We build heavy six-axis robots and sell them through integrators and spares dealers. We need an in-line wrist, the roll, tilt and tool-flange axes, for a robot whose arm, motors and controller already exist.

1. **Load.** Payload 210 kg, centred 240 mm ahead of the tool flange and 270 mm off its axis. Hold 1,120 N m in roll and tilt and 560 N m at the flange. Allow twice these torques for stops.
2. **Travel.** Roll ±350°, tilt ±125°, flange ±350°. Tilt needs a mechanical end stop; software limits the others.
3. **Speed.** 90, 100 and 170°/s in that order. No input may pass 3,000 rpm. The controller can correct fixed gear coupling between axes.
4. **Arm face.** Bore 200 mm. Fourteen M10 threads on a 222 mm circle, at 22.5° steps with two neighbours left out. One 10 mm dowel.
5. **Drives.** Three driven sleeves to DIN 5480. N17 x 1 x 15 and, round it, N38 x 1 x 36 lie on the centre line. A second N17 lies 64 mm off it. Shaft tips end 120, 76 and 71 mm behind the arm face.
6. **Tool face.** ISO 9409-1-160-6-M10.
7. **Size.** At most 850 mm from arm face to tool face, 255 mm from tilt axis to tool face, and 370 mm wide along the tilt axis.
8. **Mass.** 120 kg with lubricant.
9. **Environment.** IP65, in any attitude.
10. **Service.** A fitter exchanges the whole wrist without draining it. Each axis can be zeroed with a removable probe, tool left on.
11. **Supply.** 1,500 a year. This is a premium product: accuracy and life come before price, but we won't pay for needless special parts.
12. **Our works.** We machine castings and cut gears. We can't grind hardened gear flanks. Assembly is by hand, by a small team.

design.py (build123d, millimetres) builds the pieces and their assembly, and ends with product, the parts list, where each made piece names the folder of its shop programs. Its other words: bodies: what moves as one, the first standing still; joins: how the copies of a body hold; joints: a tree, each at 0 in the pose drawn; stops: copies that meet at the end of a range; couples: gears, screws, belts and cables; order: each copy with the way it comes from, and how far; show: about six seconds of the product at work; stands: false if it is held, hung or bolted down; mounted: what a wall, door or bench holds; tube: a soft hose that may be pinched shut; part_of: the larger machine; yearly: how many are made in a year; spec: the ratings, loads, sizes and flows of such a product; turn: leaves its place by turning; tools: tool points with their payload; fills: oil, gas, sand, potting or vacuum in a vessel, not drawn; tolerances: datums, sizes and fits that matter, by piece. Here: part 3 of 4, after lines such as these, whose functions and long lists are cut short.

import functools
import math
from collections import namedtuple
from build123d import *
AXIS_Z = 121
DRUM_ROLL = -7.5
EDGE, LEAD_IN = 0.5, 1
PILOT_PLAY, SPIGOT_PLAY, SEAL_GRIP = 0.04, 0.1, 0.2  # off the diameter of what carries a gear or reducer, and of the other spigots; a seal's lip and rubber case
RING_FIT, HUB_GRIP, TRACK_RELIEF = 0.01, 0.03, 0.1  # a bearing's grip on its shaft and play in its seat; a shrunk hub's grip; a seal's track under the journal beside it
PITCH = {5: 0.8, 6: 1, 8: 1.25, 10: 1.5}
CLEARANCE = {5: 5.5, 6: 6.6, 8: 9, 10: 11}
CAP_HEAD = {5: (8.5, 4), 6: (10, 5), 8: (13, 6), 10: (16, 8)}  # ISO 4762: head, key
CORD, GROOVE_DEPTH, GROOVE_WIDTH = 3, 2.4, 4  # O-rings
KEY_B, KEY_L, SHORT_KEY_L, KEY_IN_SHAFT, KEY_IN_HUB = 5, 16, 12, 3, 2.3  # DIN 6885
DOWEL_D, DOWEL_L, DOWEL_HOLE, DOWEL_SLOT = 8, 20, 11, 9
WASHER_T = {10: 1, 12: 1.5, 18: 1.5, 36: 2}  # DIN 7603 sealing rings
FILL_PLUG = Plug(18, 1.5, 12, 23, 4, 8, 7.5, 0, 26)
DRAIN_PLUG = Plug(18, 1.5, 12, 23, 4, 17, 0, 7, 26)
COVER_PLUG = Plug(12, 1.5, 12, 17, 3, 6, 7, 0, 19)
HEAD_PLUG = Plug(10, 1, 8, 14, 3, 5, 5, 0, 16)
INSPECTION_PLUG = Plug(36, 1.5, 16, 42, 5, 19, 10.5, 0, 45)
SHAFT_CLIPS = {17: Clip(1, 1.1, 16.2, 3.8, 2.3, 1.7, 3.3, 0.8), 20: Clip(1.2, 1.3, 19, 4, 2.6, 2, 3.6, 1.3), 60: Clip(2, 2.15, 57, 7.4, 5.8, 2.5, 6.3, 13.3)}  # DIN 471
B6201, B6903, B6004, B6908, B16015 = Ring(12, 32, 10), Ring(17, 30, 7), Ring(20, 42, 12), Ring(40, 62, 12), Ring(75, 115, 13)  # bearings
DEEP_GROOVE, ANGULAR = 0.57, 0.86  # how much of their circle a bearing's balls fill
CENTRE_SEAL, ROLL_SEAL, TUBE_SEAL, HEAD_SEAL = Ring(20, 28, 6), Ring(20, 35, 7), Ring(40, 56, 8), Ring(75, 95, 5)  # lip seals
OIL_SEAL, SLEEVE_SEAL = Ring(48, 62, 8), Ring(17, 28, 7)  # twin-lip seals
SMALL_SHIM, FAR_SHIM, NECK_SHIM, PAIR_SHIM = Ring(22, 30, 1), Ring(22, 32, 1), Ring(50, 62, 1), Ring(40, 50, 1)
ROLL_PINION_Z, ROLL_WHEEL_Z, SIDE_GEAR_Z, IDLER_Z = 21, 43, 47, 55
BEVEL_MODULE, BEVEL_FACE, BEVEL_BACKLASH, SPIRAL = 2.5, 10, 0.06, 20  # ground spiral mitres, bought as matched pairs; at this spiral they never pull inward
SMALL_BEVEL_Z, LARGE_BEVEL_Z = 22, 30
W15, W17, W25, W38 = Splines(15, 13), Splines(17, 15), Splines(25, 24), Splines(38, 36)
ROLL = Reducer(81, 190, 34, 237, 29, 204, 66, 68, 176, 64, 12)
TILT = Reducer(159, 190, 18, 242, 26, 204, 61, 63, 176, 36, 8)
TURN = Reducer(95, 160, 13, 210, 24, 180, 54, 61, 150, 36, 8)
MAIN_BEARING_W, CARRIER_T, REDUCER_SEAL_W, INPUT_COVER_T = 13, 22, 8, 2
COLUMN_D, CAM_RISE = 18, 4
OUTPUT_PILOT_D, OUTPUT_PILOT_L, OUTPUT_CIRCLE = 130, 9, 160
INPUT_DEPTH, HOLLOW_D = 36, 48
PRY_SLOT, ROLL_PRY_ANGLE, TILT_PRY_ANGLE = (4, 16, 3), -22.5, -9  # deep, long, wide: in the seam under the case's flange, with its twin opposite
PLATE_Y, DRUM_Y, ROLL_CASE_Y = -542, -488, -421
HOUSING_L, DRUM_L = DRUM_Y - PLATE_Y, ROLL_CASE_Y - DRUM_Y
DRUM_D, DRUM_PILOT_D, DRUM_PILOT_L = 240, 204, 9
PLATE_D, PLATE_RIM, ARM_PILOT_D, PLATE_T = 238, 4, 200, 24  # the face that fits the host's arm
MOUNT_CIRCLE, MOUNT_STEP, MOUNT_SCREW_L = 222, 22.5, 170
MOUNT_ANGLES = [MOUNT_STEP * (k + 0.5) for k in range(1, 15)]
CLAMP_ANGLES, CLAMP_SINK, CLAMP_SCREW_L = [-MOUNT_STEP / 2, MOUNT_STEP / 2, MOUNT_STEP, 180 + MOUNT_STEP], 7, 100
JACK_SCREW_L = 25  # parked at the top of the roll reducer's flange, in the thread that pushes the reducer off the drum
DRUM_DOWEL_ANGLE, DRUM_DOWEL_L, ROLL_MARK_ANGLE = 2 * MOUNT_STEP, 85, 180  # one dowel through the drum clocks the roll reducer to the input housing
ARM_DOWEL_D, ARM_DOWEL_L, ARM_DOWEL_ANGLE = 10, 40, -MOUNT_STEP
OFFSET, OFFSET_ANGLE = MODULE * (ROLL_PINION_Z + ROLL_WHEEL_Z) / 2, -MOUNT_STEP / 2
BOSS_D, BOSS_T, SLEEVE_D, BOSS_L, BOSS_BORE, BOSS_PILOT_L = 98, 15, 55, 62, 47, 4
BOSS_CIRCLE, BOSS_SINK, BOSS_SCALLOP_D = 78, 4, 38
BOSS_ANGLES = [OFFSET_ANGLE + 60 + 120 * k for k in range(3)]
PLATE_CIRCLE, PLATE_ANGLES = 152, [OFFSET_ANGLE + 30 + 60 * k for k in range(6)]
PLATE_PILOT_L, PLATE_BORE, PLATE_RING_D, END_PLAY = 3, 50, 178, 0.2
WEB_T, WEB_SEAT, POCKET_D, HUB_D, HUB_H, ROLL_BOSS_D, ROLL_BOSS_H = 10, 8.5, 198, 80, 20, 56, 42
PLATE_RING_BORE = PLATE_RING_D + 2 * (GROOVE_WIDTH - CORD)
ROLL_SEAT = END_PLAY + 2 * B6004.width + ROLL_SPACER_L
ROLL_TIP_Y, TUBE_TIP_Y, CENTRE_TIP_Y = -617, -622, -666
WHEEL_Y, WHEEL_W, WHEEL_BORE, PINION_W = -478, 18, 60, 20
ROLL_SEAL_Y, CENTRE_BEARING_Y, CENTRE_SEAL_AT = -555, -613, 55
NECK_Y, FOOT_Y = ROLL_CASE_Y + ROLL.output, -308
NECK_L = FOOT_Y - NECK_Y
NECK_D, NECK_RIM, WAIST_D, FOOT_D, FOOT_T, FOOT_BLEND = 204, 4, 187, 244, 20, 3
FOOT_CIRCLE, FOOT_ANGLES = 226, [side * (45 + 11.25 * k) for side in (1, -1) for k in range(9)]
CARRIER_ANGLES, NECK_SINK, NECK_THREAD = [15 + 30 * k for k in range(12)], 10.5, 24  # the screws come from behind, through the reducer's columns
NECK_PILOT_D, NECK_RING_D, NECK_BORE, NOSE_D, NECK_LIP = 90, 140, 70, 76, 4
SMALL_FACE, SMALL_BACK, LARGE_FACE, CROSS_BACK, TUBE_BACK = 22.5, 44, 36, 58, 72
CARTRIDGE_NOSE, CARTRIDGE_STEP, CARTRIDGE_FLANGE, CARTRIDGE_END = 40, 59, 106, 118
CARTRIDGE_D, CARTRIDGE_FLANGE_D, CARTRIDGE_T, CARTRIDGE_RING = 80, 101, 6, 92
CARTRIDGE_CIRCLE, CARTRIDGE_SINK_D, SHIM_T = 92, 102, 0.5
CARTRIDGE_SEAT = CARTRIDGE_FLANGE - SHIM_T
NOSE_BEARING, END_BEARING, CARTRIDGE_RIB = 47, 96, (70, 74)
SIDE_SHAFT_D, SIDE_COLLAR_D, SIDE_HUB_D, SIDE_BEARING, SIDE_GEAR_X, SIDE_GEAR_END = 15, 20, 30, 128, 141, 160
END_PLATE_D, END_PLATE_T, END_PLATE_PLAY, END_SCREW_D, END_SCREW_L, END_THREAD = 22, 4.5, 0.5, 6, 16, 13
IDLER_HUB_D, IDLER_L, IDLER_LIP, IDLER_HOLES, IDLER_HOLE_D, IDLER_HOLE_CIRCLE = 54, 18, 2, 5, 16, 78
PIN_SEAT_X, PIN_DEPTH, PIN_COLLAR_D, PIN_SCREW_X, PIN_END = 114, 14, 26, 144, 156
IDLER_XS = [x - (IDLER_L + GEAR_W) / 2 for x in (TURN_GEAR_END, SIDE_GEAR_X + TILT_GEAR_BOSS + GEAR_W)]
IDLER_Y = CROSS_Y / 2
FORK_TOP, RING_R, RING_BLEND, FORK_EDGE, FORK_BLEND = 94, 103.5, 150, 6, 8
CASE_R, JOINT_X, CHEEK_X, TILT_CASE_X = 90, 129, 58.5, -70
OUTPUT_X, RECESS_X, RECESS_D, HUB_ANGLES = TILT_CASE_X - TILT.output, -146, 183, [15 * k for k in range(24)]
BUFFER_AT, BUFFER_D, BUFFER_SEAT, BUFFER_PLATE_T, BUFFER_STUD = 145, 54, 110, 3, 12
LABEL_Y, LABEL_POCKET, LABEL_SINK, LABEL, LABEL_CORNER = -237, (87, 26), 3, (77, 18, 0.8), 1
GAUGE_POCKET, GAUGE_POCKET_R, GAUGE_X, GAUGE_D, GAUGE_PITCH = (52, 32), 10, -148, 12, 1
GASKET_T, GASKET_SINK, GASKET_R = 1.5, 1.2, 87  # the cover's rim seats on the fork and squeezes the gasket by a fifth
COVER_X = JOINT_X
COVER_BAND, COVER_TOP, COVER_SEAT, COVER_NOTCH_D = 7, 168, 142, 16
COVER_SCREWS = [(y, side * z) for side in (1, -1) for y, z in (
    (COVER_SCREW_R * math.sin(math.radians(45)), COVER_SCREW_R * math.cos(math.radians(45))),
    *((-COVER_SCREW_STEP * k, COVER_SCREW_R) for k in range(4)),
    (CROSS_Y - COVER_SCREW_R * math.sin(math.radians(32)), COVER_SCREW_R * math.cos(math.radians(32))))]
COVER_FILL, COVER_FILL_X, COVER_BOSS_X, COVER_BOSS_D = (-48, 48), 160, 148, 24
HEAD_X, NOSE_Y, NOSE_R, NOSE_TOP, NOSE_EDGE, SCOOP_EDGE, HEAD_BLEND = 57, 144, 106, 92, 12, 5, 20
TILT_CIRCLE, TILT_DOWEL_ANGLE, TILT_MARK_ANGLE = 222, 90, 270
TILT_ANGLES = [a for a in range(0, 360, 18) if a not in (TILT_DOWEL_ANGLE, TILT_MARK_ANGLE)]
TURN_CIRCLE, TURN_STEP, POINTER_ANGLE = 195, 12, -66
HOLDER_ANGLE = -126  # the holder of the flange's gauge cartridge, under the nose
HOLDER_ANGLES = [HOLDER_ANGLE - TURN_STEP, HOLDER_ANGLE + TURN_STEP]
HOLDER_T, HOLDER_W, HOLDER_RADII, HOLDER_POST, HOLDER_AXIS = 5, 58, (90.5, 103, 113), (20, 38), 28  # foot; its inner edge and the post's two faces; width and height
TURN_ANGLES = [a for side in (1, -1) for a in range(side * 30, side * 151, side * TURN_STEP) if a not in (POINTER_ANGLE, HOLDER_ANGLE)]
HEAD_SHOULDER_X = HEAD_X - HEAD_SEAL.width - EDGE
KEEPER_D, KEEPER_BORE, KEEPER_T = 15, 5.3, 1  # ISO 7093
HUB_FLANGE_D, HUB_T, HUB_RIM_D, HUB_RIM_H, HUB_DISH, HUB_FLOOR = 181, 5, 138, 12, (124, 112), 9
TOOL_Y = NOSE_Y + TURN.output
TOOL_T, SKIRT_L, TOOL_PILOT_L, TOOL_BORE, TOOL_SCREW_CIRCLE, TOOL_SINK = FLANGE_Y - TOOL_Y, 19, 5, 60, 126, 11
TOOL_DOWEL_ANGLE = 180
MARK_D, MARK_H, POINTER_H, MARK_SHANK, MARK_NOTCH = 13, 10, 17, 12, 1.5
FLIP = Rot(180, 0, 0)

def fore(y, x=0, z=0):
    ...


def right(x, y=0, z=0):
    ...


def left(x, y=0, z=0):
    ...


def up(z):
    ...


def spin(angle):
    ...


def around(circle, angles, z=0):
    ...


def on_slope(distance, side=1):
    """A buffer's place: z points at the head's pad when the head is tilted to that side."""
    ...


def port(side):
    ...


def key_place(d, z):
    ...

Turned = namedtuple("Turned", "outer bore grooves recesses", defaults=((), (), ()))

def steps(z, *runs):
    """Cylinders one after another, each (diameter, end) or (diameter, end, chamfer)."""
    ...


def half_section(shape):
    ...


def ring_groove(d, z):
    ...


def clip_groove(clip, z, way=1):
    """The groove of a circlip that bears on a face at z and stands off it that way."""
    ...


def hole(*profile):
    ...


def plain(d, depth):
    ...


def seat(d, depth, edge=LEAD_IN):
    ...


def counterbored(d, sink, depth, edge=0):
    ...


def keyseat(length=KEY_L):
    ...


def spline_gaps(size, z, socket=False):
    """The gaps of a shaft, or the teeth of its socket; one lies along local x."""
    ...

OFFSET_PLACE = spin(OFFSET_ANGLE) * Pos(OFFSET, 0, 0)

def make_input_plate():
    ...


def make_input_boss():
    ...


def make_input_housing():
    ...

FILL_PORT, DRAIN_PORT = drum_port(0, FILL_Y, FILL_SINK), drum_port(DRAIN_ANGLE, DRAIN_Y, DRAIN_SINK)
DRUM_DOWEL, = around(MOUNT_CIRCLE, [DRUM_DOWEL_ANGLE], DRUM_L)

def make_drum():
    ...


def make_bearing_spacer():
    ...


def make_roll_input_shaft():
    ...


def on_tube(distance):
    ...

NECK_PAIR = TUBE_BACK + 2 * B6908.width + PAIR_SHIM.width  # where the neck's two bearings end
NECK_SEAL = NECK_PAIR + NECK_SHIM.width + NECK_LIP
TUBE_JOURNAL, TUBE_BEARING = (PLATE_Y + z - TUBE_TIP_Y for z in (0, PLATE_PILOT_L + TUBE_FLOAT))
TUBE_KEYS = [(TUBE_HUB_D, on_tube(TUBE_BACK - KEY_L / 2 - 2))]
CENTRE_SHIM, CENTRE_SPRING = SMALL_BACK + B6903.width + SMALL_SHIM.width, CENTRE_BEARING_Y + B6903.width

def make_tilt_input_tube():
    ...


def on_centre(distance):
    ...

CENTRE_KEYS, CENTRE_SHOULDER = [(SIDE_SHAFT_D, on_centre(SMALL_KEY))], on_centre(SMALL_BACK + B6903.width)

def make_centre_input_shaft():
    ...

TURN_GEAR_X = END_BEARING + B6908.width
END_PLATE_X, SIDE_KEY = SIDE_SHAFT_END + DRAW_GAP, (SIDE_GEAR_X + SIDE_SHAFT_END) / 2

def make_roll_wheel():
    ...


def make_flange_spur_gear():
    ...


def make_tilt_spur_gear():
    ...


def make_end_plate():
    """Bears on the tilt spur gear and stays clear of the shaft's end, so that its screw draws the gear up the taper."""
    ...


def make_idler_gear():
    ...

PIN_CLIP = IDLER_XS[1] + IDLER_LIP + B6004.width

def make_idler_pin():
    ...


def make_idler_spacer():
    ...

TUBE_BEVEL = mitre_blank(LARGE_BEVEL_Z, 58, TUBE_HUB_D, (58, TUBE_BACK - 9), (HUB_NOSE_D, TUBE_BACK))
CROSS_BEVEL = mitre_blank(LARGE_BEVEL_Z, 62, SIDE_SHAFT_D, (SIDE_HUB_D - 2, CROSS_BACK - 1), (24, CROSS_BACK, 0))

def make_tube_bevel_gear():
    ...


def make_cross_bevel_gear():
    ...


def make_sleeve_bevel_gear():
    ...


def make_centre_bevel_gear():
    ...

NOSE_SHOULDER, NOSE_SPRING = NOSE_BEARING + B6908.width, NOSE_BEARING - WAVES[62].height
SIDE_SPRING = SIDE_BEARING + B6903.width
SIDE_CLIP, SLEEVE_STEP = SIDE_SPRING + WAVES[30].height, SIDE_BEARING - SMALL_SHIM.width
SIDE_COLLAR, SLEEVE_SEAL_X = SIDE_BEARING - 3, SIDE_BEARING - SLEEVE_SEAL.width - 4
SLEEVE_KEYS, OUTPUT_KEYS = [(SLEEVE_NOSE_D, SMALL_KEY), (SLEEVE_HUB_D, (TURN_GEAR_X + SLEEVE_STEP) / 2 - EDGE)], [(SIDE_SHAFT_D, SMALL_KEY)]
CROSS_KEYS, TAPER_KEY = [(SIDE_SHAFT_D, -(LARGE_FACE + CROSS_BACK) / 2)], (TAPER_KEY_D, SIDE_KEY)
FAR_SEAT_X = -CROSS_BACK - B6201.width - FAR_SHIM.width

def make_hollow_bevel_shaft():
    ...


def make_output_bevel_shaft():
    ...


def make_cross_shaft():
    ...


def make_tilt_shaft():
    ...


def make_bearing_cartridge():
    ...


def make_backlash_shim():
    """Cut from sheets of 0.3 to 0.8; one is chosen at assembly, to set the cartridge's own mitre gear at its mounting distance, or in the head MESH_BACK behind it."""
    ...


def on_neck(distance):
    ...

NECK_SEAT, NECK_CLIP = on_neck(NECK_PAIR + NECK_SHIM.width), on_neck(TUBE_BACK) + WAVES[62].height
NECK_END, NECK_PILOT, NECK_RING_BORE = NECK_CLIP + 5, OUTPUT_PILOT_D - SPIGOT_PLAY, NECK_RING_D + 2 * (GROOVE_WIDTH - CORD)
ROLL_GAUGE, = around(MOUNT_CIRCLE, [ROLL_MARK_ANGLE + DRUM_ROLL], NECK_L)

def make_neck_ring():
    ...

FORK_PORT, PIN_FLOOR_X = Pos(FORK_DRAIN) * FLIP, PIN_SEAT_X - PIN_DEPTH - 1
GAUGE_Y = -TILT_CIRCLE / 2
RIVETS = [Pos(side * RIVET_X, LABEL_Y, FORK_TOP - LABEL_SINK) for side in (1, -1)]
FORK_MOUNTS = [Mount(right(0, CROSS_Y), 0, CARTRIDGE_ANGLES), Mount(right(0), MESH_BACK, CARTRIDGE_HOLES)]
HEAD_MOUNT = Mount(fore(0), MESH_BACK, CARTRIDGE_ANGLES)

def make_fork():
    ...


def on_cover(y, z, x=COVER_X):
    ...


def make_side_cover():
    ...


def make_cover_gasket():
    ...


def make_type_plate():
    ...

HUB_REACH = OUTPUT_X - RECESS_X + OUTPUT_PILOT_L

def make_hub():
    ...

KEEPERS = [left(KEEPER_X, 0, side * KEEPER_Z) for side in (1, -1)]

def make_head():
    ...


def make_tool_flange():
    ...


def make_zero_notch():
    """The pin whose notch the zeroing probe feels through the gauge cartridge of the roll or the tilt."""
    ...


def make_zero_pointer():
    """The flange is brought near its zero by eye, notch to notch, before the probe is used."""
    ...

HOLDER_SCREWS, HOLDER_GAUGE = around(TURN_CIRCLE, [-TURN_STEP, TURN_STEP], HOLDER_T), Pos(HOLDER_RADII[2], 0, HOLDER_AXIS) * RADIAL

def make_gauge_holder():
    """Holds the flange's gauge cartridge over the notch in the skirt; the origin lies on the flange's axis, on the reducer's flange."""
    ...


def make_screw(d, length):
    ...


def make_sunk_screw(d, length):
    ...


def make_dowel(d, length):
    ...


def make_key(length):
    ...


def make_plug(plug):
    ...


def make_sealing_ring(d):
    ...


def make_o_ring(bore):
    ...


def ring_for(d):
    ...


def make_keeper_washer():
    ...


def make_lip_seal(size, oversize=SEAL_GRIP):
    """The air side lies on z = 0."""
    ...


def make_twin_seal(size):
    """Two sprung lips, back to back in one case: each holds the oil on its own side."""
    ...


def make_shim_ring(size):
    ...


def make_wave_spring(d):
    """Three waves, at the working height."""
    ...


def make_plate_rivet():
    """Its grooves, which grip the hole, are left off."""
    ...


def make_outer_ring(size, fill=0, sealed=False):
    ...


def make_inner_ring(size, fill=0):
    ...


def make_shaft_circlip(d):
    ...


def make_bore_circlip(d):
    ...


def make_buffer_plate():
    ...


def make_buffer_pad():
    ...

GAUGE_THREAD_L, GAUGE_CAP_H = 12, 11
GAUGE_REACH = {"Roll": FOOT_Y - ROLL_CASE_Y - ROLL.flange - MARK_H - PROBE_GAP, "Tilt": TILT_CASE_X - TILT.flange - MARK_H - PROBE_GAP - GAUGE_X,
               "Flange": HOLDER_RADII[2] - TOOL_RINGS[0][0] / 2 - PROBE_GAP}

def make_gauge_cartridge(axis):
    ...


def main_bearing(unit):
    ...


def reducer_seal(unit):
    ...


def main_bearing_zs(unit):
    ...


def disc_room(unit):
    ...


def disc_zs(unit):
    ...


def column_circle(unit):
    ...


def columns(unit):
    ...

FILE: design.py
def make_reducer_case(unit):
    bearing, (low, high) = main_bearing(unit), disc_room(unit)
    opening = bearing.outer - 8 if unit == ROLL else unit.shaft_d + 3
    shape = Turned(steps(-unit.rear, (unit.pilot_d - PILOT_PLAY, 0), (unit.flange_d, unit.flange), (unit.barrel_d, unit.front)),
                   steps(-unit.rear, (opening, INPUT_COVER_T - unit.rear), (bearing.outer, low), (bearing.outer - 8, high), (bearing.outer, high + bearing.width), (reducer_seal(unit).outer, unit.front)),
                   [ring_groove(unit.pilot_d, -5)])
    circle, screw, angles, mark, dowel = {ROLL: (MOUNT_CIRCLE, 10, MOUNT_ANGLES, ROLL_MARK_ANGLE, DRUM_DOWEL_ANGLE), TILT: (TILT_CIRCLE, 10, TILT_ANGLES, TILT_MARK_ANGLE, TILT_DOWEL_ANGLE),
                                          TURN: (TURN_CIRCLE, 8, TURN_ANGLES, POINTER_ANGLE, POINTER_ANGLE)}[unit]
    with BuildPart() as case:
        revolve(half_section(shape), Axis.Z)
        with Locations(*around(circle, angles, unit.flange)):
            add(plain(CLEARANCE[screw], unit.flange), mode=Mode.SUBTRACT)
        with Locations(*around(circle, [mark], unit.flange)):
            add(seat(DOWEL_D, MARK_SHANK + 1, EDGE), mode=Mode.SUBTRACT)
        # the spigot centres the case, so the dowel only clocks it, in a radial slot
        with BuildSketch():
            with PolarLocations(circle / 2, 1, dowel):
                SlotOverall(DOWEL_SLOT, DOWEL_D)
        extrude(amount=DOWEL_HOLE + (unit == TURN), mode=Mode.SUBTRACT)
        if unit == ROLL:
            with Locations(*around(circle, CLAMP_ANGLES, unit.flange)):
                add(counterbored(6, CLAMP_SINK, unit.flange), mode=Mode.SUBTRACT)
            with Locations(*around(circle, [0], unit.flange)):
                add(plain(8, unit.flange), mode=Mode.SUBTRACT)
        if unit == TURN:
            with Locations(*around(circle, [HOLDER_ANGLE], unit.flange)):
                add(seat(DOWEL_D, DOWEL_L - HOLDER_T, EDGE), mode=Mode.SUBTRACT)
            Box(2 * NOSE_TOP, 300, 300, mode=Mode.INTERSECT)
        else:
            with PolarLocations(unit.flange_d / 2, 2, ROLL_PRY_ANGLE if unit == ROLL else TILT_PRY_ANGLE):
                Box(2 * PRY_SLOT[0], PRY_SLOT[1], 2 * PRY_SLOT[2], mode=Mode.SUBTRACT)
    return case.part


CARRIER_THREAD = 20
CARRIER_HOLES = {TILT: (OUTPUT_CIRCLE, HUB_ANGLES), TURN: (TOOL_SCREW_CIRCLE, CARRIER_ANGLES)}
NECK_SCREWS = [p * FLIP for p in around(column_circle(ROLL), CARRIER_ANGLES, main_bearing_zs(ROLL)[0])]


def make_reducer_carrier(unit):
    bearing, (low, high) = main_bearing(unit), disc_room(unit)
    with BuildPart() as carrier:
        revolve(half_section(Turned(steps(low - bearing.width, (bearing.bore, low)))), Axis.Z)
        revolve(half_section(Turned(steps(high, (bearing.bore, high + bearing.width), (bearing.bore + 8, high + bearing.width + 1, 0), (unit.carrier_d - SPIGOT_PLAY, unit.output)))), Axis.Z)
        with BuildSketch(Plane.XY.offset(low)):
            with columns(unit):
                Circle(COLUMN_D / 2)
        extrude(amount=high - low)
        with Locations(Pos(0, 0, -unit.rear) * FLIP):
            add(plain(unit.shaft_d, unit.rear + (unit.output if unit == ROLL else high + bearing.width + 1)), mode=Mode.SUBTRACT)
        if unit != TURN:
            with Locations((0, 0, unit.output)):
                add(seat(NECK_PILOT_D if unit == ROLL else OUTPUT_PILOT_D, OUTPUT_PILOT_L + 1), mode=Mode.SUBTRACT)
        if unit == ROLL:
            with Locations(*NECK_SCREWS):
                add(hole((CAP_HEAD[10][0] / 2 + EDGE, 0), (CAP_HEAD[10][0] / 2 + EDGE, NECK_SINK), (CLEARANCE[10] / 2, NECK_SINK), (CLEARANCE[10] / 2, 100), (0, 100)), mode=Mode.SUBTRACT)
        else:
            with Locations(*around(*CARRIER_HOLES[unit], unit.output)):
                add(plain(10, CARRIER_THREAD), mode=Mode.SUBTRACT)
        if unit != TILT:
            # the dowel of the neck ring or the tool flange clocks it in a radial slot
            with BuildSketch(Plane.XY.offset(unit.output)):
                with PolarLocations(*((OUTPUT_CIRCLE / 2, 1, 0) if unit == ROLL else (TOOL_SCREW_CIRCLE / 2, 1, TOOL_DOWEL_ANGLE))):
                    SlotOverall(DOWEL_SLOT, DOWEL_D)
            extrude(amount=-DOWEL_HOLE, mode=Mode.SUBTRACT)
    return carrier.part


WHEEL_Z = WHEEL_Y - ROLL_CASE_Y


def make_eccentric_shaft(unit):
    low, high = disc_room(unit)
    journals = [(unit.shaft_d - 0.05, low + 0.05), (unit.shaft_d + 2 * CAM_RISE, high - 0.05), (unit.shaft_d - 0.05, high + MAIN_BEARING_W)]
    with BuildPart() as shaft:
        if unit == ROLL:
            revolve(half_section(Turned(steps(WHEEL_Z - 6, (WHEEL_BORE, WHEEL_Z + WHEEL_W), *journals), steps(WHEEL_Z - 6, (HOLLOW_D, journals[-1][1])), [clip_groove(SHAFT_CLIPS[60], WHEEL_Z, -1)])), Axis.Z)
            with Locations(key_place(WHEEL_BORE, WHEEL_Z + WHEEL_W / 2)):
                add(keyseat(), mode=Mode.SUBTRACT)
        else:
            revolve(half_section(Turned(steps(-unit.rear, *journals))), Axis.Z)
            size = W15 if unit == TILT else W25  # the socket's play lets the shaft stand 0.05 off this axis
            with BuildSketch(Plane.XY.offset(-unit.rear)):
                Circle(size.d / 2)
                add(spline_gaps(size, 0, socket=True), mode=Mode.SUBTRACT)
            extrude(amount=INPUT_DEPTH, mode=Mode.SUBTRACT)
            with Locations(Pos(0, 0, -unit.rear) * FLIP):
                add(seat(size.d + EDGE, 2), mode=Mode.SUBTRACT)
    return shaft.part


def make_cycloid_disc(unit):
    rear, front = disc_zs(unit)
    with BuildPart() as disc:
        with BuildSketch(Plane.XY.offset(0.5)):
            Circle(main_bearing(unit).outer / 2 - 4.5)
            Circle(unit.shaft_d / 2 + CAM_RISE + 0.05, mode=Mode.SUBTRACT)
            with columns(unit):
                Circle(COLUMN_D / 2 + 0.05, mode=Mode.SUBTRACT)
        extrude(amount=front - rear - 1)
    return disc.part


# ---- Places
WRIST = up(AXIS_Z)
DRUM_FRAME = WRIST * Rot(0, DRUM_ROLL, 0)
ON_PLATE, ON_DRUM, ON_ROLL = (DRUM_FRAME * fore(y) for y in (PLATE_Y, DRUM_Y, ROLL_CASE_Y))
ON_ROLL_OUTPUT, ON_NECK = WRIST * fore(ROLL_CASE_Y), WRIST * fore(NECK_Y)
ON_ROLL_INPUT, ON_ROLL_SHAFT = ON_ROLL * spin(OFFSET_ANGLE), ON_PLATE * OFFSET_PLACE
ON_TILT, ON_TURN, ON_HUB, ON_TOOL = WRIST * left(TILT_CASE_X), WRIST * fore(NOSE_Y), WRIST * left(RECESS_X), WRIST * fore(TOOL_Y)
TUBE_SPIN, SMALL_SPIN, IDLER_SPIN = spin(180 / LARGE_BEVEL_Z), spin(180 / SMALL_BEVEL_Z), spin(180 / IDLER_Z)  # half a tooth, to mesh
ON_TUBE, ON_CENTRE = WRIST * fore(TUBE_TIP_Y) * TUBE_SPIN, WRIST * fore(CENTRE_TIP_Y) * SMALL_SPIN
MOUNTS = [*FORK_MOUNTS, HEAD_MOUNT]
ON_CARTRIDGES = [WRIST * mount.axis * up(mount.back) for mount in MOUNTS]
ON_SIDES, ON_OUTPUT = ON_CARTRIDGES[:2], ON_CARTRIDGES[2] * SMALL_SPIN
CARTRIDGE_SCREWS = [on * p for on, mount in zip(ON_CARTRIDGES, MOUNTS) for p in around(CARTRIDGE_CIRCLE, mount.angles, CARTRIDGE_FLANGE + CARTRIDGE_T)]
ON_PIN, ON_COVER = WRIST * right(0, IDLER_Y), WRIST * right(COVER_X)
ON_HOLDER = ON_TURN * spin(HOLDER_ANGLE) * up(TURN.flange)
SEATS_6908 = [*(p * up(z) for p in ON_CARTRIDGES for z in (NOSE_BEARING, END_BEARING)), *(ON_NECK * up(on_neck(end)) for end in (TUBE_BACK + B6908.width, NECK_PAIR)), ON_TUBE * up(TUBE_BEARING)]
SEATS_6903 = [*(p * up(SIDE_BEARING) for p in ON_SIDES), ON_CENTRE * up(CENTRE_SHOULDER)]
SEATS_6004, IDLER_SEATS = [ON_ROLL_SHAFT * up(z) for z in (END_PLAY, ROLL_SEAT - B6004.width)], [ON_PIN * up(x + IDLER_LIP) for x in IDLER_XS]
SEAT_6201, SEAT_16015, SEAT_GREASED = ON_SIDES[0] * up(FAR_SEAT_X + FAR_SHIM.width), WRIST * right(HEAD_SHOULDER_X - B16015.width), WRIST * fore(CENTRE_BEARING_Y)
KEYS = [ON_ROLL_INPUT * key_place(WHEEL_BORE, WHEEL_Z + WHEEL_W / 2),
        *(p * key_place(*k) for p, keys in ((ON_TUBE, TUBE_KEYS), (ON_CENTRE, CENTRE_KEYS), (ON_SIDES[0], CROSS_KEYS), (ON_SIDES[0], SLEEVE_KEYS), (ON_SIDES[1], SLEEVE_KEYS), (ON_OUTPUT, OUTPUT_KEYS)) for k in keys)]
SHORT_KEYS = [p * key_place(*TAPER_KEY) for p in ON_SIDES]

DOWELS = [on * around(circle, [angle], z)[0] for on, circle, angle, z in (
    (ON_TILT, TILT_CIRCLE, TILT_DOWEL_ANGLE, -DOWEL_L / 2), (ON_TOOL, TOOL_SCREW_CIRCLE, TOOL_DOWEL_ANGLE, -DOWEL_L / 2), (ON_TURN, TURN_CIRCLE, POINTER_ANGLE, -DOWEL_L / 2),
    (ON_HOLDER, TURN_CIRCLE, 0, HOLDER_T - DOWEL_L))]
NOSE_ANGLES = [a for a in TURN_ANGLES if a not in HOLDER_ANGLES]
DRUM_PORTS = [ON_DRUM * FILL_PORT, ON_DRUM * DRAIN_PORT]
COVER_PORT, HEAD_PORTS = ON_COVER * on_cover(*COVER_FILL, COVER_FILL_X), [WRIST * port(side) for side in (1, -1)]
BUFFERS = [WRIST * on_slope(BUFFER_SEAT, side) for side in (1, -1)]
JACK_PLACE, = around(MOUNT_CIRCLE, [0], ROLL.flange)

if __name__ == "__main__":
    cartridge, shim, sleeve, idler, notch = make_bearing_cartridge(), make_backlash_shim(), make_hollow_bevel_shaft(), make_idler_gear(), make_zero_notch()
    turn_gear, tilt_gear, sleeve_bevel, centre_bevel = make_flange_spur_gear(), make_tilt_spur_gear(), make_sleeve_bevel_gear(), make_centre_bevel_gear()
    buffer_plate, buffer_pad, keeper, rivet, end_plate = make_buffer_plate(), make_buffer_pad(), make_keeper_washer(), make_plate_rivet(), make_end_plate()
    discs = {unit: make_cycloid_disc(unit) for unit in (ROLL, TILT, TURN)}
    assembly = Compound(children=[
        ON_PLATE * make_input_plate(),  # Input plate-1
        ON_PLATE * up(-PLATE_T) * make_input_boss(),  # Input boss-1
        ON_PLATE * make_input_housing(),  # Input housing-1
        ON_DRUM * make_drum(),  # Drum-1
        ON_NECK * make_neck_ring(),  # Neck ring-1
        WRIST * make_fork(),  # Fork-1
        ON_COVER * make_side_cover(),  # Side cover-1
        ON_COVER * up((GASKET_SINK - GASKET_T) / 2) * make_cover_gasket(),  # Cover gasket-1
        ON_HUB * make_hub(),  # Hub-1
        WRIST * make_head(),  # Head-1
        ON_TOOL * make_tool_flange(),  # Tool flange-1
        WRIST * Pos(0, LABEL_Y, FORK_TOP - LABEL_SINK) * make_type_plate(),  # Type plate-1
        *[WRIST * p * up(LABEL[2]) * rivet for p in RIVETS],  # Plate rivet
        ON_ROLL_SHAFT * up(ROLL_TIP_Y - PLATE_Y) * make_roll_input_shaft(),  # Roll input shaft-1
        ON_ROLL_SHAFT * up(END_PLAY + B6004.width) * make_bearing_spacer(),  # Bearing spacer-1
        ON_ROLL_INPUT * up(WHEEL_Z) * make_roll_wheel(),  # Roll wheel-1
        ON_TUBE * make_tilt_input_tube(),  # Tilt input tube-1
        ON_CENTRE * make_centre_input_shaft(),  # Centre input shaft-1
        ON_TUBE * up(on_tube(0)) * FLIP * make_tube_bevel_gear(),  # Tube bevel gear-1
        *[p * centre_bevel for p in (ON_CENTRE * up(on_centre(0)) * FLIP, ON_OUTPUT)],  # Centre bevel gear
        *[p * sleeve_bevel for p in ON_SIDES],  # Sleeve bevel gear
        ON_SIDES[0] * FLIP * make_cross_bevel_gear(),  # Cross bevel gear-1
        ON_SIDES[0] * make_cross_shaft(),  # Cross shaft-1
        ON_SIDES[1] * make_tilt_shaft(),  # Tilt shaft-1
        *[p * sleeve for p in ON_SIDES],  # Hollow bevel shaft
        ON_OUTPUT * make_output_bevel_shaft(),  # Output bevel shaft-1
        *[p * cartridge for p in ON_CARTRIDGES],  # Bearing cartridge
        *[p * up(CARTRIDGE_SEAT) * shim for p in ON_CARTRIDGES],  # Backlash shim
        *[p * make_shim_ring(SMALL_SHIM) for p in (ON_TUBE * up(on_tube(CENTRE_SHIM)), ON_SIDES[1] * up(SLEEVE_STEP))],  # Small shim
        ON_SIDES[0] * up(FAR_SEAT_X) * make_shim_ring(FAR_SHIM),  # Far shim-1
        ON_NECK * up(NECK_SEAT) * make_shim_ring(NECK_SHIM),  # Neck shim-1
        ON_TUBE * up(on_tube(NECK_PAIR - B6908.width)) * make_shim_ring(PAIR_SHIM),  # Pair shim-1
        *[p * make_wave_spring(62) for p in (*(p * up(NOSE_SPRING) for p in ON_CARTRIDGES), ON_NECK * up(on_neck(TUBE_BACK)))],  # Wave spring 62
        *[p * make_wave_spring(30) for p in (*(p * up(SIDE_SPRING) for p in ON_SIDES), WRIST * fore(CENTRE_SPRING))],  # Wave spring 30
        *[p * up(TURN_GEAR_X) * turn_gear for p in ON_SIDES],  # Flange spur gear
        *[p * up(SIDE_GEAR_X) * tilt_gear for p in ON_SIDES],  # Tilt spur gear
        *[p * up(END_PLATE_X) * end_plate for p in ON_SIDES],  # End plate
        *[ON_PIN * up(x) * IDLER_SPIN * idler for x in IDLER_XS],  # Idler gear
        ON_PIN * up(PIN_SEAT_X) * make_idler_pin(),  # Idler pin-1
        ON_PIN * up(IDLER_XS[0] + IDLER_LIP + B6004.width) * make_idler_spacer(),  # Idler spacer-1
        *[p * notch for p in (ON_ROLL * around(MOUNT_CIRCLE, [ROLL_MARK_ANGLE], ROLL.flange)[0], ON_TILT * around(TILT_CIRCLE, [TILT_MARK_ANGLE], TILT.flange)[0])],  # Zero notch
        ON_TURN * around(TURN_CIRCLE, [POINTER_ANGLE], TURN.flange)[0] * make_zero_pointer(),  # Zero pointer-1
        ON_HOLDER * make_gauge_holder(),  # Gauge holder-1
        ON_ROLL * make_reducer_case(ROLL),  # Roll reducer case-1
        ON_ROLL_OUTPUT * make_reducer_carrier(ROLL),  # Roll reducer carrier-1
        ON_ROLL_INPUT * make_eccentric_shaft(ROLL),  # Roll reducer eccentric shaft-1
        *[ON_ROLL_OUTPUT * up(z) * discs[ROLL] for z in disc_zs(ROLL)],  # Roll reducer disc
        *[ON_ROLL * up(z) * make_outer_ring(main_bearing(ROLL), ANGULAR) for z in main_bearing_zs(ROLL)],  # Roll main bearing outer ring
        *[ON_ROLL * up(z) * make_inner_ring(main_bearing(ROLL)) for z in main_bearing_zs(ROLL)],  # Roll main bearing inner ring
        ON_ROLL * up(ROLL.front - 1) * FLIP * make_lip_seal(reducer_seal(ROLL), 0),  # Roll reducer seal-1
        ON_TILT * make_reducer_case(TILT),  # Tilt reducer case-1
        ON_TILT * make_reducer_carrier(TILT),  # Tilt reducer carrier-1
        ON_TILT * make_eccentric_shaft(TILT),  # Tilt reducer eccentric shaft-1
        *[ON_TILT * up(z) * discs[TILT] for z in disc_zs(TILT)],  # Tilt reducer disc
        *[ON_TILT * up(z) * make_outer_ring(main_bearing(TILT), ANGULAR) for z in main_bearing_zs(TILT)],  # Tilt main bearing outer ring
        *[ON_TILT * up(z) * make_inner_ring(main_bearing(TILT)) for z in main_bearing_zs(TILT)],  # Tilt main bearing inner ring
        ON_TILT * up(TILT.front - 1) * FLIP * make_lip_seal(reducer_seal(TILT), 0),  # Tilt reducer seal-1
        ON_TURN * make_reducer_case(TURN),  # Flange reducer case-1
        ON_TURN * make_reducer_carrier(TURN),  # Flange reducer carrier-1
        ON_TURN * SMALL_SPIN * make_eccentric_shaft(TURN),  # Flange reducer eccentric shaft-1
        *[ON_TURN * up(z) * discs[TURN] for z in disc_zs(TURN)],  # Flange reducer disc
        *[ON_TURN * up(z) * make_outer_ring(main_bearing(TURN), ANGULAR) for z in main_bearing_zs(TURN)],  # Flange main bearing outer ring
        *[ON_TURN * up(z) * make_inner_ring(main_bearing(TURN)) for z in main_bearing_zs(TURN)],  # Flange main bearing inner ring
        ON_TURN * up(TURN.front - 1) * FLIP * make_lip_seal(reducer_seal(TURN), 0),  # Flange reducer seal-1
        *[p * make_outer_ring(B6908) for p in SEATS_6908],  # Bearing 6908 outer ring
        *[p * make_inner_ring(B6908, DEEP_GROOVE) for p in SEATS_6908],  # Bearing 6908 inner ring
        *[p * make_outer_ring(B6903) for p in SEATS_6903],  # Bearing 6903 outer ring
        *[p * make_inner_ring(B6903, DEEP_GROOVE) for p in SEATS_6903],  # Bearing 6903 inner ring
        SEAT_GREASED * make_outer_ring(B6903, sealed=True),  # Bearing 6903 2RS outer ring-1
        SEAT_GREASED * make_inner_ring(B6903, DEEP_GROOVE),  # Bearing 6903 2RS inner ring-1
        *[p * make_outer_ring(B6004) for p in SEATS_6004],  # Bearing 6004 outer ring
        *[p * make_inner_ring(B6004, DEEP_GROOVE) for p in SEATS_6004],  # Bearing 6004 inner ring
        *[p * make_outer_ring(B6004, DEEP_GROOVE) for p in IDLER_SEATS],  # Bearing 6004 idler outer ring
        *[p * make_inner_ring(B6004) for p in IDLER_SEATS],  # Bearing 6004 idler inner ring
        SEAT_6201 * make_outer_ring(B6201),  # Bearing 6201 outer ring-1
        SEAT_6201 * make_inner_ring(B6201, DEEP_GROOVE),  # Bearing 6201 inner ring-1
        SEAT_16015 * make_outer_ring(B16015, DEEP_GROOVE),  # Bearing 16015 outer ring-1
        SEAT_16015 * make_inner_ring(B16015),  # Bearing 16015 inner ring-1
        ON_TUBE * up(on_tube(CENTRE_SEAL_AT + CENTRE_SEAL.width)) * make_lip_seal(CENTRE_SEAL),  # Centre shaft seal-1
        ON_ROLL_SHAFT * up(ROLL_SEAL_Y - PLATE_Y) * make_lip_seal(ROLL_SEAL),  # Roll shaft seal-1
        ON_PLATE * up(-PLATE_RIM - TUBE_SEAL.width) * make_lip_seal(TUBE_SEAL),  # Tube seal-1
        *[p * make_twin_seal(OIL_SEAL) for p in (ON_NECK * up(on_neck(NECK_SEAL + OIL_SEAL.width)), ON_SIDES[1] * up(CARTRIDGE_RIB[1]))],  # Oil room seal
        ON_SIDES[1] * up(SLEEVE_SEAL_X) * make_twin_seal(SLEEVE_SEAL),  # Sleeve seal-1
        WRIST * left(HEAD_X) * make_lip_seal(HEAD_SEAL),  # Head seal-1
        ON_PLATE * up(GROOVE_DEPTH - CORD / 2) * make_o_ring(PLATE_RING_BORE),  # Plate O-ring-1
        ON_DRUM * up(-DRUM_PILOT_L / 2) * ring_for(DRUM_PILOT_D),  # Drum O-ring-1
        *[p * up(-5) * ring_for(ROLL.pilot_d) for p in (ON_ROLL, ON_TILT)],  # Reducer O-ring
        ON_TURN * up(-5) * ring_for(TURN.pilot_d),  # Nose O-ring-1
        ON_NECK * up(GROOVE_DEPTH - CORD / 2) * make_o_ring(NECK_RING_BORE),  # Neck O-ring-1
        *[p * ring_for(OUTPUT_PILOT_D) for p in (ON_NECK * up(NECK_L + OUTPUT_PILOT_L / 2), ON_HUB * up(OUTPUT_PILOT_L / 2 - HUB_REACH))],  # Spigot O-ring
        *[p * up(CARTRIDGE_RING) * ring_for(CARTRIDGE_D) for p in ON_CARTRIDGES],  # Cartridge O-ring
        *[p * make_key(KEY_L) for p in KEYS],  # Key
        *[p * make_key(SHORT_KEY_L) for p in SHORT_KEYS],  # Short key
        *[p * make_shaft_circlip(17) for p in (*(p * up(SIDE_SPRING) for p in ON_SIDES), SEAT_GREASED * FLIP)],  # Shaft circlip 17
        *[p * make_shaft_circlip(20) for p in (ON_ROLL_SHAFT * up(END_PLAY) * FLIP, ON_PIN * up(PIN_CLIP))],  # Shaft circlip 20
        ON_ROLL_INPUT * up(WHEEL_Z) * FLIP * make_shaft_circlip(60),  # Shaft circlip 60-1
        *[p * up(SIDE_CLIP) * make_bore_circlip(30) for p in ON_SIDES],  # Bore circlip 30
        *[ON_PIN * up(x + IDLER_LIP + B6004.width) * make_bore_circlip(42) for x in IDLER_XS],  # Bore circlip 42
        *[p * make_bore_circlip(62) for p in (*(p * q for p in ON_CARTRIDGES for q in (up(NOSE_SPRING) * FLIP, up(TURN_GEAR_X))), ON_NECK * up(NECK_CLIP))],  # Bore circlip 62
        *[ON_ROLL * p * make_screw(10, MOUNT_SCREW_L) for p in around(MOUNT_CIRCLE, MOUNT_ANGLES, ROLL.flange)],  # Mounting screw
        *[ON_ROLL * p * make_screw(6, CLAMP_SCREW_L) for p in around(MOUNT_CIRCLE, CLAMP_ANGLES, ROLL.flange - CLAMP_SINK)],  # Drum screw
        ON_ROLL * JACK_PLACE * make_screw(8, JACK_SCREW_L),  # Jack screw-1
        *[ON_PLATE * p * make_screw(8, 25) for p in around(PLATE_CIRCLE, PLATE_ANGLES, WEB_SEAT)],  # Plate screw
        *[ON_PLATE * p * FLIP * make_screw(6, 25) for p in around(BOSS_CIRCLE, BOSS_ANGLES, BOSS_SINK - PLATE_T - BOSS_T)],  # Boss screw
        *[ON_ROLL_OUTPUT * p * up(-NECK_SINK) * make_screw(10, 110) for p in NECK_SCREWS],  # Neck screw
        *[ON_NECK * p * FLIP * make_screw(10, 40) for p in around(FOOT_CIRCLE, FOOT_ANGLES, NECK_L - FOOT_T)],  # Foot screw
        *[p * make_screw(5, 16) for p in CARTRIDGE_SCREWS],  # Cartridge screw
        ON_PIN * up(PIN_SCREW_X) * make_screw(6, 55),  # Idler screw-1
        *[p * up(END_PLATE_X + END_PLATE_T) * make_sunk_screw(END_SCREW_D, END_SCREW_L) for p in ON_SIDES],  # End screw
        *[WRIST * p * keeper for p in KEEPERS],  # Keeper washer
        *[WRIST * p * up(KEEPER_T) * make_screw(5, 12) for p in KEEPERS],  # Keeper screw
        *[ON_COVER * on_cover(y, z, COVER_SEAT) * make_screw(6, 25) for y, z in COVER_SCREWS],  # Cover screw
        *[ON_HUB * p * make_screw(10, 35) for p in around(OUTPUT_CIRCLE, HUB_ANGLES, HUB_T)],  # Hub screw
        *[ON_TILT * p * make_screw(10, 45) for p in around(TILT_CIRCLE, TILT_ANGLES, TILT.flange)],  # Tilt case screw
        *[ON_TURN * p * make_screw(8, 40) for p in around(TURN_CIRCLE, NOSE_ANGLES, TURN.flange)],  # Nose screw
        *[ON_HOLDER * p * make_screw(8, 45) for p in HOLDER_SCREWS],  # Holder screw
        *[ON_TOOL * p * make_screw(10, 30) for p in around(TOOL_SCREW_CIRCLE, CARRIER_ANGLES, TOOL_T - TOOL_SINK)],  # Flange screw
        ON_PLATE * around(MOUNT_CIRCLE, [ARM_DOWEL_ANGLE], -PLATE_T)[0] * make_dowel(ARM_DOWEL_D, ARM_DOWEL_L),  # Arm dowel-1
        ON_NECK * around(OUTPUT_CIRCLE, [0], -DOWEL_L / 2)[0] * make_dowel(DOWEL_D, NECK_L + DOWEL_L),  # Neck dowel-1
        ON_DRUM * DRUM_DOWEL * up(-(DRUM_L + DRUM_DOWEL_L) / 2) * make_dowel(DOWEL_D, DRUM_DOWEL_L),  # Drum dowel-1
        *[p * make_dowel(DOWEL_D, DOWEL_L) for p in DOWELS],  # Dowel
        *[p * make_sealing_ring(18) for p in DRUM_PORTS],  # Sealing ring 18
        DRUM_PORTS[0] * up(WASHER_T[18]) * make_plug(FILL_PLUG),  # Oil plug-1
        DRUM_PORTS[1] * up(WASHER_T[18]) * make_plug(DRAIN_PLUG),  # Drain plug-1
        WRIST * FORK_PORT * make_sealing_ring(36),  # Sealing ring 36-1
        WRIST * FORK_PORT * up(WASHER_T[36]) * make_plug(INSPECTION_PLUG),  # Inspection plug-1
        COVER_PORT * make_sealing_ring(12),  # Sealing ring 12-1
        COVER_PORT * up(WASHER_T[12]) * make_plug(COVER_PLUG),  # Cover oil plug-1
        *[p * make_sealing_ring(10) for p in HEAD_PORTS],  # Sealing ring 10
        *[p * up(WASHER_T[10]) * make_plug(HEAD_PLUG) for p in HEAD_PORTS],  # Head oil plug
        *[p * buffer_plate for p in BUFFERS],  # Buffer plate
        *[p * buffer_pad for p in BUFFERS],  # Buffer pad
        ON_NECK * ROLL_GAUGE * make_gauge_cartridge("Roll"),  # Roll gauge cartridge-1
        WRIST * left(GAUGE_X, GAUGE_Y) * make_gauge_cartridge("Tilt"),  # Tilt gauge cartridge-1
        ON_HOLDER * HOLDER_GAUGE * make_gauge_cartridge("Flange"),  # Flange gauge cartridge-1
    ])


# ---- Product
def n(name, *numbers):
    return [f"{name}-{k}" for k in numbers or (1,)]


def every(name, count):
    return n(name, *range(1, count + 1))


def outer_rings(size, *numbers):
    return n(f"Bearing {size} outer ring", *numbers)


def inner_rings(size, *numbers):
    return n(f"Bearing {size} inner ring", *numbers)


def bearing(size, *numbers):
    return outer_rings(size, *numbers) + inner_rings(size, *numbers)


def case_of(axis):
    return n(f"{axis} reducer case") + every(f"{axis} main bearing outer ring", 2) + n(f"{axis} reducer seal")


def carrier_of(axis):
    return n(f"{axis} reducer carrier") + every(f"{axis} main bearing inner ring", 2) + every(f"{axis} reducer disc", 2)


def eccentric_of(axis):
    return n(f"{axis} reducer eccentric shaft")


def reducer(axis):
    return case_of(axis) + carrier_of(axis) + eccentric_of(axis)


def made(name, material, finish, **more):
    return {name: {"folder": name.lower().replace(" ", "_"), "material": material, "finish": finish, **more}}


def thread(male, d, pitch, z0, z1, place=Pos()):
    start, end = ([round(v, 3) for v in (place * up(z)).position] for z in (z0, z1))
    return {"male": male, "d": d, "pitch": pitch, "from": start, "to": end}


def bought_reducer(axis, unit, rated, peak, moment, grams):
    name = f"cycloidal reducer unit, ratio {unit.ratio}, rated {rated} N m, peak {peak} N m, flange {unit.flange_d}, with seal and preloaded 40 degree angular contact main bearings for a tilting moment of {moment} N m"
    parts = ("reducer case", "reducer carrier", "reducer eccentric shaft", "reducer disc", "main bearing outer ring", "main bearing inner ring", "reducer seal")
    pieces = {f"{axis} {part}": {"bought": name, "material": "bearing steel 100Cr6", "finish": "steel", "grams": g} for part, g in zip(parts, grams)}
    pieces[f"{axis} reducer case"]["finish"] = ORANGE
    if unit == ROLL:
        pieces[f"{axis} reducer case"]["threads"] = [thread(False, 8, PITCH[8], 0, -unit.flange, JACK_PLACE)]
    else:
        pieces[f"{axis} reducer carrier"]["threads"] = [thread(False, 10, PITCH[10], 0, -CARRIER_THREAD, p) for p in around(*CARRIER_HOLES[unit], unit.output)]
    pieces[f"{axis} reducer seal"].update(material="rubber FKM", finish="black rubber")
    return pieces


def bought_bearing(number, size, grams, more="clearance C3", tight="inner"):
    name = f"deep groove ball bearing {str(number).removesuffix(' idler')}, {size.bore} x {size.outer} x {size.width}, {more}"
    outer = 0.65 if tight == "outer" else 0.5
    return {f"Bearing {number} {ring} ring": {"bought": name, "material": "bearing steel 100Cr6", "finish": "steel", "grams": round(grams * share, 1)} for ring, share in (("outer", outer), ("inner", 1 - outer))}


def bought_mitre(teeth, hand, shape, grams):
    return {"bought": f"spiral mitre gear, module {BEVEL_MODULE}, {teeth} teeth, {hand} hand, case-hardened, flanks ground to grade 6, bore {shape.bore[-1][0]} H6 with keyway, one of a matched pair",
            "material": "case-hardening steel 16MnCr5", "finish": "steel", "grams": grams}


def bought_seal(size, grams, kind="type A"):
    return {"bought": f"rotary shaft seal {size.bore} x {size.outer} x {size.width}, {kind}, FKM", "material": "rubber FKM", "finish": "black rubber", "grams": grams}


def bought_shim(size, grams):
    return {"bought": f"shim ring DIN 988 {size.bore} x {size.outer} x {size.width}", "material": "spring steel", "finish": "steel", "grams": grams}


def bought_wave(d, wave):
    return {"bought": f"wave spring washer for a {d} bearing, {wave.thick} thick, free height {wave.free}, {wave.newtons} N at {wave.height}", "material": "spring steel", "finish": "blackened steel", "grams": wave.grams}


def bought_gauge(axis, grams):
    return {"bought": f"zeroing gauge cartridge M{GAUGE_D}x{GAUGE_PITCH} with sprung pin and cap, reach {GAUGE_REACH[axis]:g}", "material": "steel C45", "finish": ORANGE, "grams": grams,
            "threads": [thread(True, GAUGE_D, GAUGE_PITCH, 0, -GAUGE_THREAD_L)]}


def bought_o_ring(bore):
    return {"bought": f"ORING {bore:g}x{CORD}", "material": "rubber NBR", "finish": "black rubber"}


def bought_clip(kind, standard, d, clip):
    return {"bought": f"{kind} circlip DIN {standard} {d} x {clip.thick}, groove {clip.groove} x {clip.slot}", "material": "spring steel", "finish": "blackened steel", "grams": clip.grams, "flexible": True}


def bought_plug(plug, grams):
    standard, drive = ("DIN910", "hexagon head") if plug.head else ("DIN908", "hexagon socket")
    return {"bought": f"screw plug {standard} M{plug.d}x{plug.pitch}, steel, {drive} {plug.key}", "material": "steel C45", "finish": ORANGE, "grams": grams,
            "threads": [thread(True, plug.d, plug.pitch, -1.5 * plug.pitch, -plug.length)]}


def bought_screw(d, length, finish="blackened steel", standard="ISO4762", **more):
    """Long screws stay tight by their stretch, short ones by a patch of thread lock."""
    return {"bought": f"{standard} M{d}x{length} 10.9" + " with thread lock" * (length < 10 * d), "finish": finish, **more}


def put(copies, way=None, travel=0):
    return {"put": copies, "from": list(way), "travel": round(travel)} if way else {"put": copies}


def group(name, way, travel, *steps):
    return [{"group": name, "steps": list(steps)}, put([f"@{name}"], way, travel)]


def stretched(copies):
    """An O-ring, stretched over its spigot into the groove."""
    return {"put": copies, "in_place": "opened"}


def put_keys(along, *numbers, name="Key", places=KEYS):
    """Keys come along the shaft, and drop into their seats."""
    lift = Vector(outward(places[numbers[0] - 1])) * (KEY_IN_SHAFT + 1)
    return {"put": n(name, *numbers), "path": [[round(v, 3) for v in lift], [60 * v for v in along]]}


def cartridge_steps(k, shaft, gear, keyed, out, back):
    """A bevel shaft in its two sprung bearings, with its gear."""
    nose, end = 2 * k - 1, 2 * k
    return [put(n("Bearing cartridge", k)), *([put(n("Oil room seal", 2), out, 50)] if k == 2 else []),
            *group(f"bevel shaft {k}", back, 130, put(shaft), put(bearing(6908, nose), back, 45)), put(bearing(6908, end), out, 70), put(n("Bore circlip 62", end), out, 60),
            put(n("Wave spring 62", k), back, 30), put(n("Bore circlip 62", nose), back, 30), put_keys(back, keyed), put(gear, back, 30),
            put(n("Backlash shim", k), back, 95), stretched(n("Cartridge O-ring", k))]


def side_shaft_steps(k, shaft, travel):
    """The shaft that runs through a hollow bevel shaft."""
    return [*group(f"side shaft {k}", RIGHT, travel, put(shaft), put(bearing(6903, k), RIGHT, 40), put(n("Shaft circlip 17", k), RIGHT, 30)),
            put(n("Wave spring 30", k), RIGHT, 30), put(n("Bore circlip 30", k), RIGHT, 30), put_keys(RIGHT, k, name="Short key", places=SHORT_KEYS)]


ORANGE, TEMPERED, ALLOY = "#ff7514 paint", "alloy steel 42CrMo4", "aluminium A356"
FORE, AFT, RIGHT, LEFT, UP, DOWN = (0, 1, 0), (0, -1, 0), (1, 0, 0), (-1, 0, 0), (0, 0, 1), (0, 0, -1)


def outward(place):
    return [round(v, 4) for v in (place * up(1)).position - place.position]


def hinge(name, on, place, axis, **more):
    return {"name": name, "type": "hinge", "on": on, "moves": more.pop("moves", name), "at": [round(v, 3) for v in place.position], "axis": list(axis), **more}


def geared(follows, drive, ratio, *between, **more):
    return {"follows": follows, "drive": drive, "ratio": ratio, "between": list(between), **more}


# what is pressed or shrunk into or onto each piece; a bearing's ring is tight where its load goes round it, and slides where the load stands
PRESSED = {
    "Input plate-1": ["Roll shaft seal-1", "Tube seal-1"], "Input housing-1": ["Arm dowel-1"], "Drum-1": ["Drum dowel-1"], "Neck ring-1": ["Oil room seal-1", "Neck dowel-1"],
    "Fork-1": every("Plate rivet", 2), "Head-1": ["Head seal-1", *n("Dowel", 1, 3), *outer_rings(16015)], "Tool flange-1": ["Dowel-2"], "Bearing cartridge-2": ["Oil room seal-2"],
    "Roll reducer case-1": ["Zero notch-1"], "Tilt reducer case-1": ["Zero notch-2"], "Flange reducer case-1": ["Zero pointer-1", "Dowel-4"],
    "Roll input shaft-1": inner_rings(6004, 1, 2), "Roll reducer eccentric shaft-1": ["Roll wheel-1"], "Idler gear-1": outer_rings("6004 idler", 1), "Idler gear-2": outer_rings("6004 idler", 2),
    "Tilt input tube-1": ["Tube bevel gear-1", "Centre shaft seal-1", *inner_rings(6908, 7, 8, 9)], "Centre input shaft-1": ["Centre bevel gear-1", *inner_rings(6903, 3), *inner_rings("6903 2RS")],
    "Cross shaft-1": ["Cross bevel gear-1", *inner_rings(6903), *inner_rings(6201)], "Tilt shaft-1": inner_rings(6903, 2),
    "Hollow bevel shaft-1": ["Sleeve bevel gear-1", "Flange spur gear-1", *inner_rings(6908, 1, 2)], "Hollow bevel shaft-2": ["Sleeve bevel gear-2", "Flange spur gear-2", "Sleeve seal-1", *inner_rings(6908, 3, 4)],
    "Output bevel shaft-1": ["Centre bevel gear-2", *inner_rings(6908, 5, 6)]}

FORK_CARTRIDGE_SCREWS = every("Cartridge screw", sum(len(mount.angles) for mount in FORK_MOUNTS))
HEAD_CARTRIDGE_SCREWS = every("Cartridge screw", len(CARTRIDGE_SCREWS))[len(FORK_CARTRIDGE_SCREWS):]

# screws are tightened to 55 N m (M10), 28 (M8), 11 (M6) and 6 (M5); those in light alloy hold about twice their diameter of thread
FORK_STEPS = [
    put(n("Fork")), put(n("Far shim"), RIGHT, 210), put(n("Idler pin"), RIGHT, 35), put(n("Idler screw"), RIGHT, 70),
    *group("head", FORE, 260,
           put(n("Head")), put(bearing(16015), LEFT, 130), put(every("Keeper washer", 2), LEFT, 115), put(every("Keeper screw", 2), LEFT, 125), put(n("Head seal"), RIGHT, 15),
           *group("output cartridge", FORE, 130, *cartridge_steps(3, n("Output bevel shaft"), n("Centre bevel gear", 2), 9, FORE, AFT)),
           put(HEAD_CARTRIDGE_SCREWS, FORE, 60), put(n("Dowel", 3), FORE, 20),
           *group("flange reducer", FORE, 45, put(reducer("Flange")), stretched(n("Nose O-ring")), put(n("Zero pointer"), FORE, 20), put(n("Dowel", 4), FORE, 20)),
           put(every("Nose screw", len(NOSE_ANGLES)), FORE, 50), put(n("Gauge holder"), FORE, 15), put(every("Holder screw", 2), FORE, 55), put(n("Dowel"), LEFT, 20),
           *group("tilt reducer", LEFT, 40, put(reducer("Tilt")), stretched(n("Reducer O-ring", 2)), put(n("Zero notch", 2), LEFT, 20)),
           put(every("Tilt case screw", len(TILT_ANGLES)), LEFT, 60)),
    *group("hub", LEFT, 45, put(n("Hub")), stretched(n("Spigot O-ring", 2))),
    *group("tilt cartridge", RIGHT, 225, *cartridge_steps(2, n("Hollow bevel shaft", 2), n("Sleeve bevel gear", 2), 7, RIGHT, LEFT), put(n("Sleeve seal"), RIGHT, 30), put(n("Small shim", 2), RIGHT, 20),
           *side_shaft_steps(2, n("Tilt shaft"), 235), put_keys(RIGHT, 8)),
    *group("cross cartridge", RIGHT, 210, *cartridge_steps(1, n("Hollow bevel shaft"), n("Sleeve bevel gear"), 5, RIGHT, LEFT),
           *side_shaft_steps(1, n("Cross shaft"), 220), put_keys(RIGHT, 6), put_keys(LEFT, 4), put(n("Cross bevel gear"), LEFT, 50), put(bearing(6201), LEFT, 20)),
    # the hub's screws go in last, so that the head has settled in line with its bearing
    put(FORK_CARTRIDGE_SCREWS, RIGHT, 40), put(every("Hub screw", len(HUB_ANGLES)), LEFT, 45), put(every("Flange spur gear", 2), RIGHT, 60),
    *group("flange idler", RIGHT, 45, put(n("Idler gear")), put(bearing("6004 idler", 1), RIGHT, 20), put(n("Bore circlip 42"), RIGHT, 10)), put(n("Idler spacer"), RIGHT, 30),
    put(every("Tilt spur gear", 2), RIGHT, 25), put(every("End plate", 2), RIGHT, 10), put(every("End screw", 2), RIGHT, 25),
    *group("tilt idler", RIGHT, 25, put(n("Idler gear", 2)), put(bearing("6004 idler", 2), RIGHT, 20), put(n("Bore circlip 42", 2), RIGHT, 10)), put(n("Shaft circlip 20", 2), RIGHT, 10),
    put(n("Cover gasket"), RIGHT, 40), put(n("Side cover"), RIGHT, 40), put(every("Cover screw", len(COVER_SCREWS)), RIGHT, 55)]
# each mitre gear is shimmed on the bench, from the face that its cartridge or the neck ring seats on; both meshes are then checked through the fork's inspection plug
NECK_STEPS = [
    put(n("Neck ring")), put(n("Oil room seal"), AFT, 70), put(n("Neck shim"), FORE, 40), stretched(n("Spigot O-ring")), put(n("Neck dowel"), FORE, 65),
    *group("tube", FORE, 365, put(n("Tilt input tube")), put(bearing(6908, 8), FORE, 60), put(n("Pair shim"), FORE, 50), put(bearing(6908, 7), FORE, 50)),
    put(n("Wave spring 62", 4), FORE, 35), put(n("Bore circlip 62", 7), FORE, 35), put_keys(FORE, 2), put(n("Tube bevel gear"), FORE, 35),
    put(n("Centre input shaft"), FORE, 445), put(n("Centre shaft seal"), FORE, 45), put(n("Small shim"), FORE, 35), put(bearing(6903, 3), FORE, 35), put_keys(FORE, 3), put(n("Centre bevel gear"), FORE, 30),
    put(n("Wave spring 30", 3), AFT, 70), put(bearing("6903 2RS"), AFT, 70), put(n("Shaft circlip 17", 3), AFT, 60)]
HOUSING_STEPS = [
    put(n("Input housing")), put(bearing(6004, 2), AFT, 45), put(n("Roll input shaft"), FORE, 140), put(n("Bearing spacer"), AFT, 110), put(bearing(6004, 1), AFT, 95), put(n("Shaft circlip 20"), AFT, 85),
    put(n("Plate O-ring"), AFT, 10), put(n("Arm dowel"), AFT, 25), put(n("Input plate"), AFT, 85), put(every("Plate screw", len(PLATE_ANGLES)), FORE, 70), put(n("Roll shaft seal"), AFT, 75)]
PLUGS = [("Sealing ring 18-1", "Oil plug-1", DRUM_PORTS[0]), ("Sealing ring 18-2", "Drain plug-1", DRUM_PORTS[1]), ("Sealing ring 36-1", "Inspection plug-1", WRIST * FORK_PORT),
         ("Sealing ring 12-1", "Cover oil plug-1", COVER_PORT), *zip(every("Sealing ring 10", 2), every("Head oil plug", 2), HEAD_PORTS)]


def fit(place, d, size="H7", **more):
    """A toleranced round feature on the axis of a place."""
    return {"at": [round(v, 3) for v in place.position], "d": d, "size": size, **more}


def datum(place, x=0):
    return [round(v, 3) for v in (place * Pos(x, 0, 0)).position]


def hub_seats(keys, ring, shoulder, side=1):
    """A shaft's keyed seats, ground so closely that the widest H6 hub still grips; a bearing's shoulder and journal are the datums."""
    return {"general": "ISO 2768-mK", "datums": [datum(up(shoulder), ring.bore / 2 + EDGE), datum(up(shoulder + side * ring.width / 2), ring.journal / 2)],
            "features": [fit(up(z), d + HUB_GRIP, "js5") for d, z in keys]}


product = {
    "name": "In-line robot wrist, 210 kg payload",
    "yearly": 1500,
    "part_of": "six-axis industrial robot",
    "stands": False,
    "mounted": n("Input plate") + every("Mounting screw", len(MOUNT_ANGLES)),
    "pieces": {
        **made("Input plate", "aluminium 6061-T6", ORANGE), **made("Input boss", "steel C45", "steel"),
        **made("Input housing", ALLOY, ORANGE), **made("Drum", ALLOY, ORANGE), **made("Neck ring", ALLOY, ORANGE),
        **made("Fork", ALLOY, ORANGE), **made("Head", ALLOY, ORANGE), **made("Side cover", ALLOY, ORANGE),
        **made("Hub", "steel C45", ORANGE), **made("Tool flange", TEMPERED, ORANGE),
        **made("Cover gasket", "rubber NBR", "black rubber"), **made("Type plate", "aluminium 5052-H32", "dark grey paint"),
        **made("Roll input shaft", TEMPERED, "steel"), **made("Tilt input tube", TEMPERED, "steel"), **made("Centre input shaft", TEMPERED, "steel"),
        **made("Roll wheel", TEMPERED, "steel"), **made("Flange spur gear", TEMPERED, "steel"), **made("Tilt spur gear", TEMPERED, "steel"), **made("Idler gear", TEMPERED, "steel"),
        **made("Hollow bevel shaft", TEMPERED, "steel"), **made("Output bevel shaft", TEMPERED, "steel"),
        **made("Cross shaft", TEMPERED, "steel"), **made("Tilt shaft", TEMPERED, "steel"), **made("Idler pin", TEMPERED, "steel"),
        **made("Bearing cartridge", "steel C45", "steel"), **made("Bearing spacer", "steel C45", "steel"), **made("Idler spacer", "steel C45", "steel"),
        **made("Backlash shim", "stainless steel 304", "stainless steel"),
        **made("Zero notch", "steel C45", ORANGE), **made("Zero pointer", "steel C45", ORANGE), **made("Gauge holder", "steel C45", ORANGE), **made("End plate", TEMPERED, "steel"),
        **bought_reducer("Roll", ROLL, 1200, 3000, 3400, (7200, 5600, 1300, 2200, 285, 200, 45)),
        **bought_reducer("Tilt", TILT, 1200, 3000, 3400, (6500, 6200, 500, 1600, 285, 200, 45)),
        **bought_reducer("Flange", TURN, 600, 1500, 2000, (4200, 4300, 400, 700, 240, 160, 40)),
        "Tube bevel gear": bought_mitre(LARGE_BEVEL_Z, "right", TUBE_BEVEL, 490), "Cross bevel gear": bought_mitre(LARGE_BEVEL_Z, "left", CROSS_BEVEL, 320),
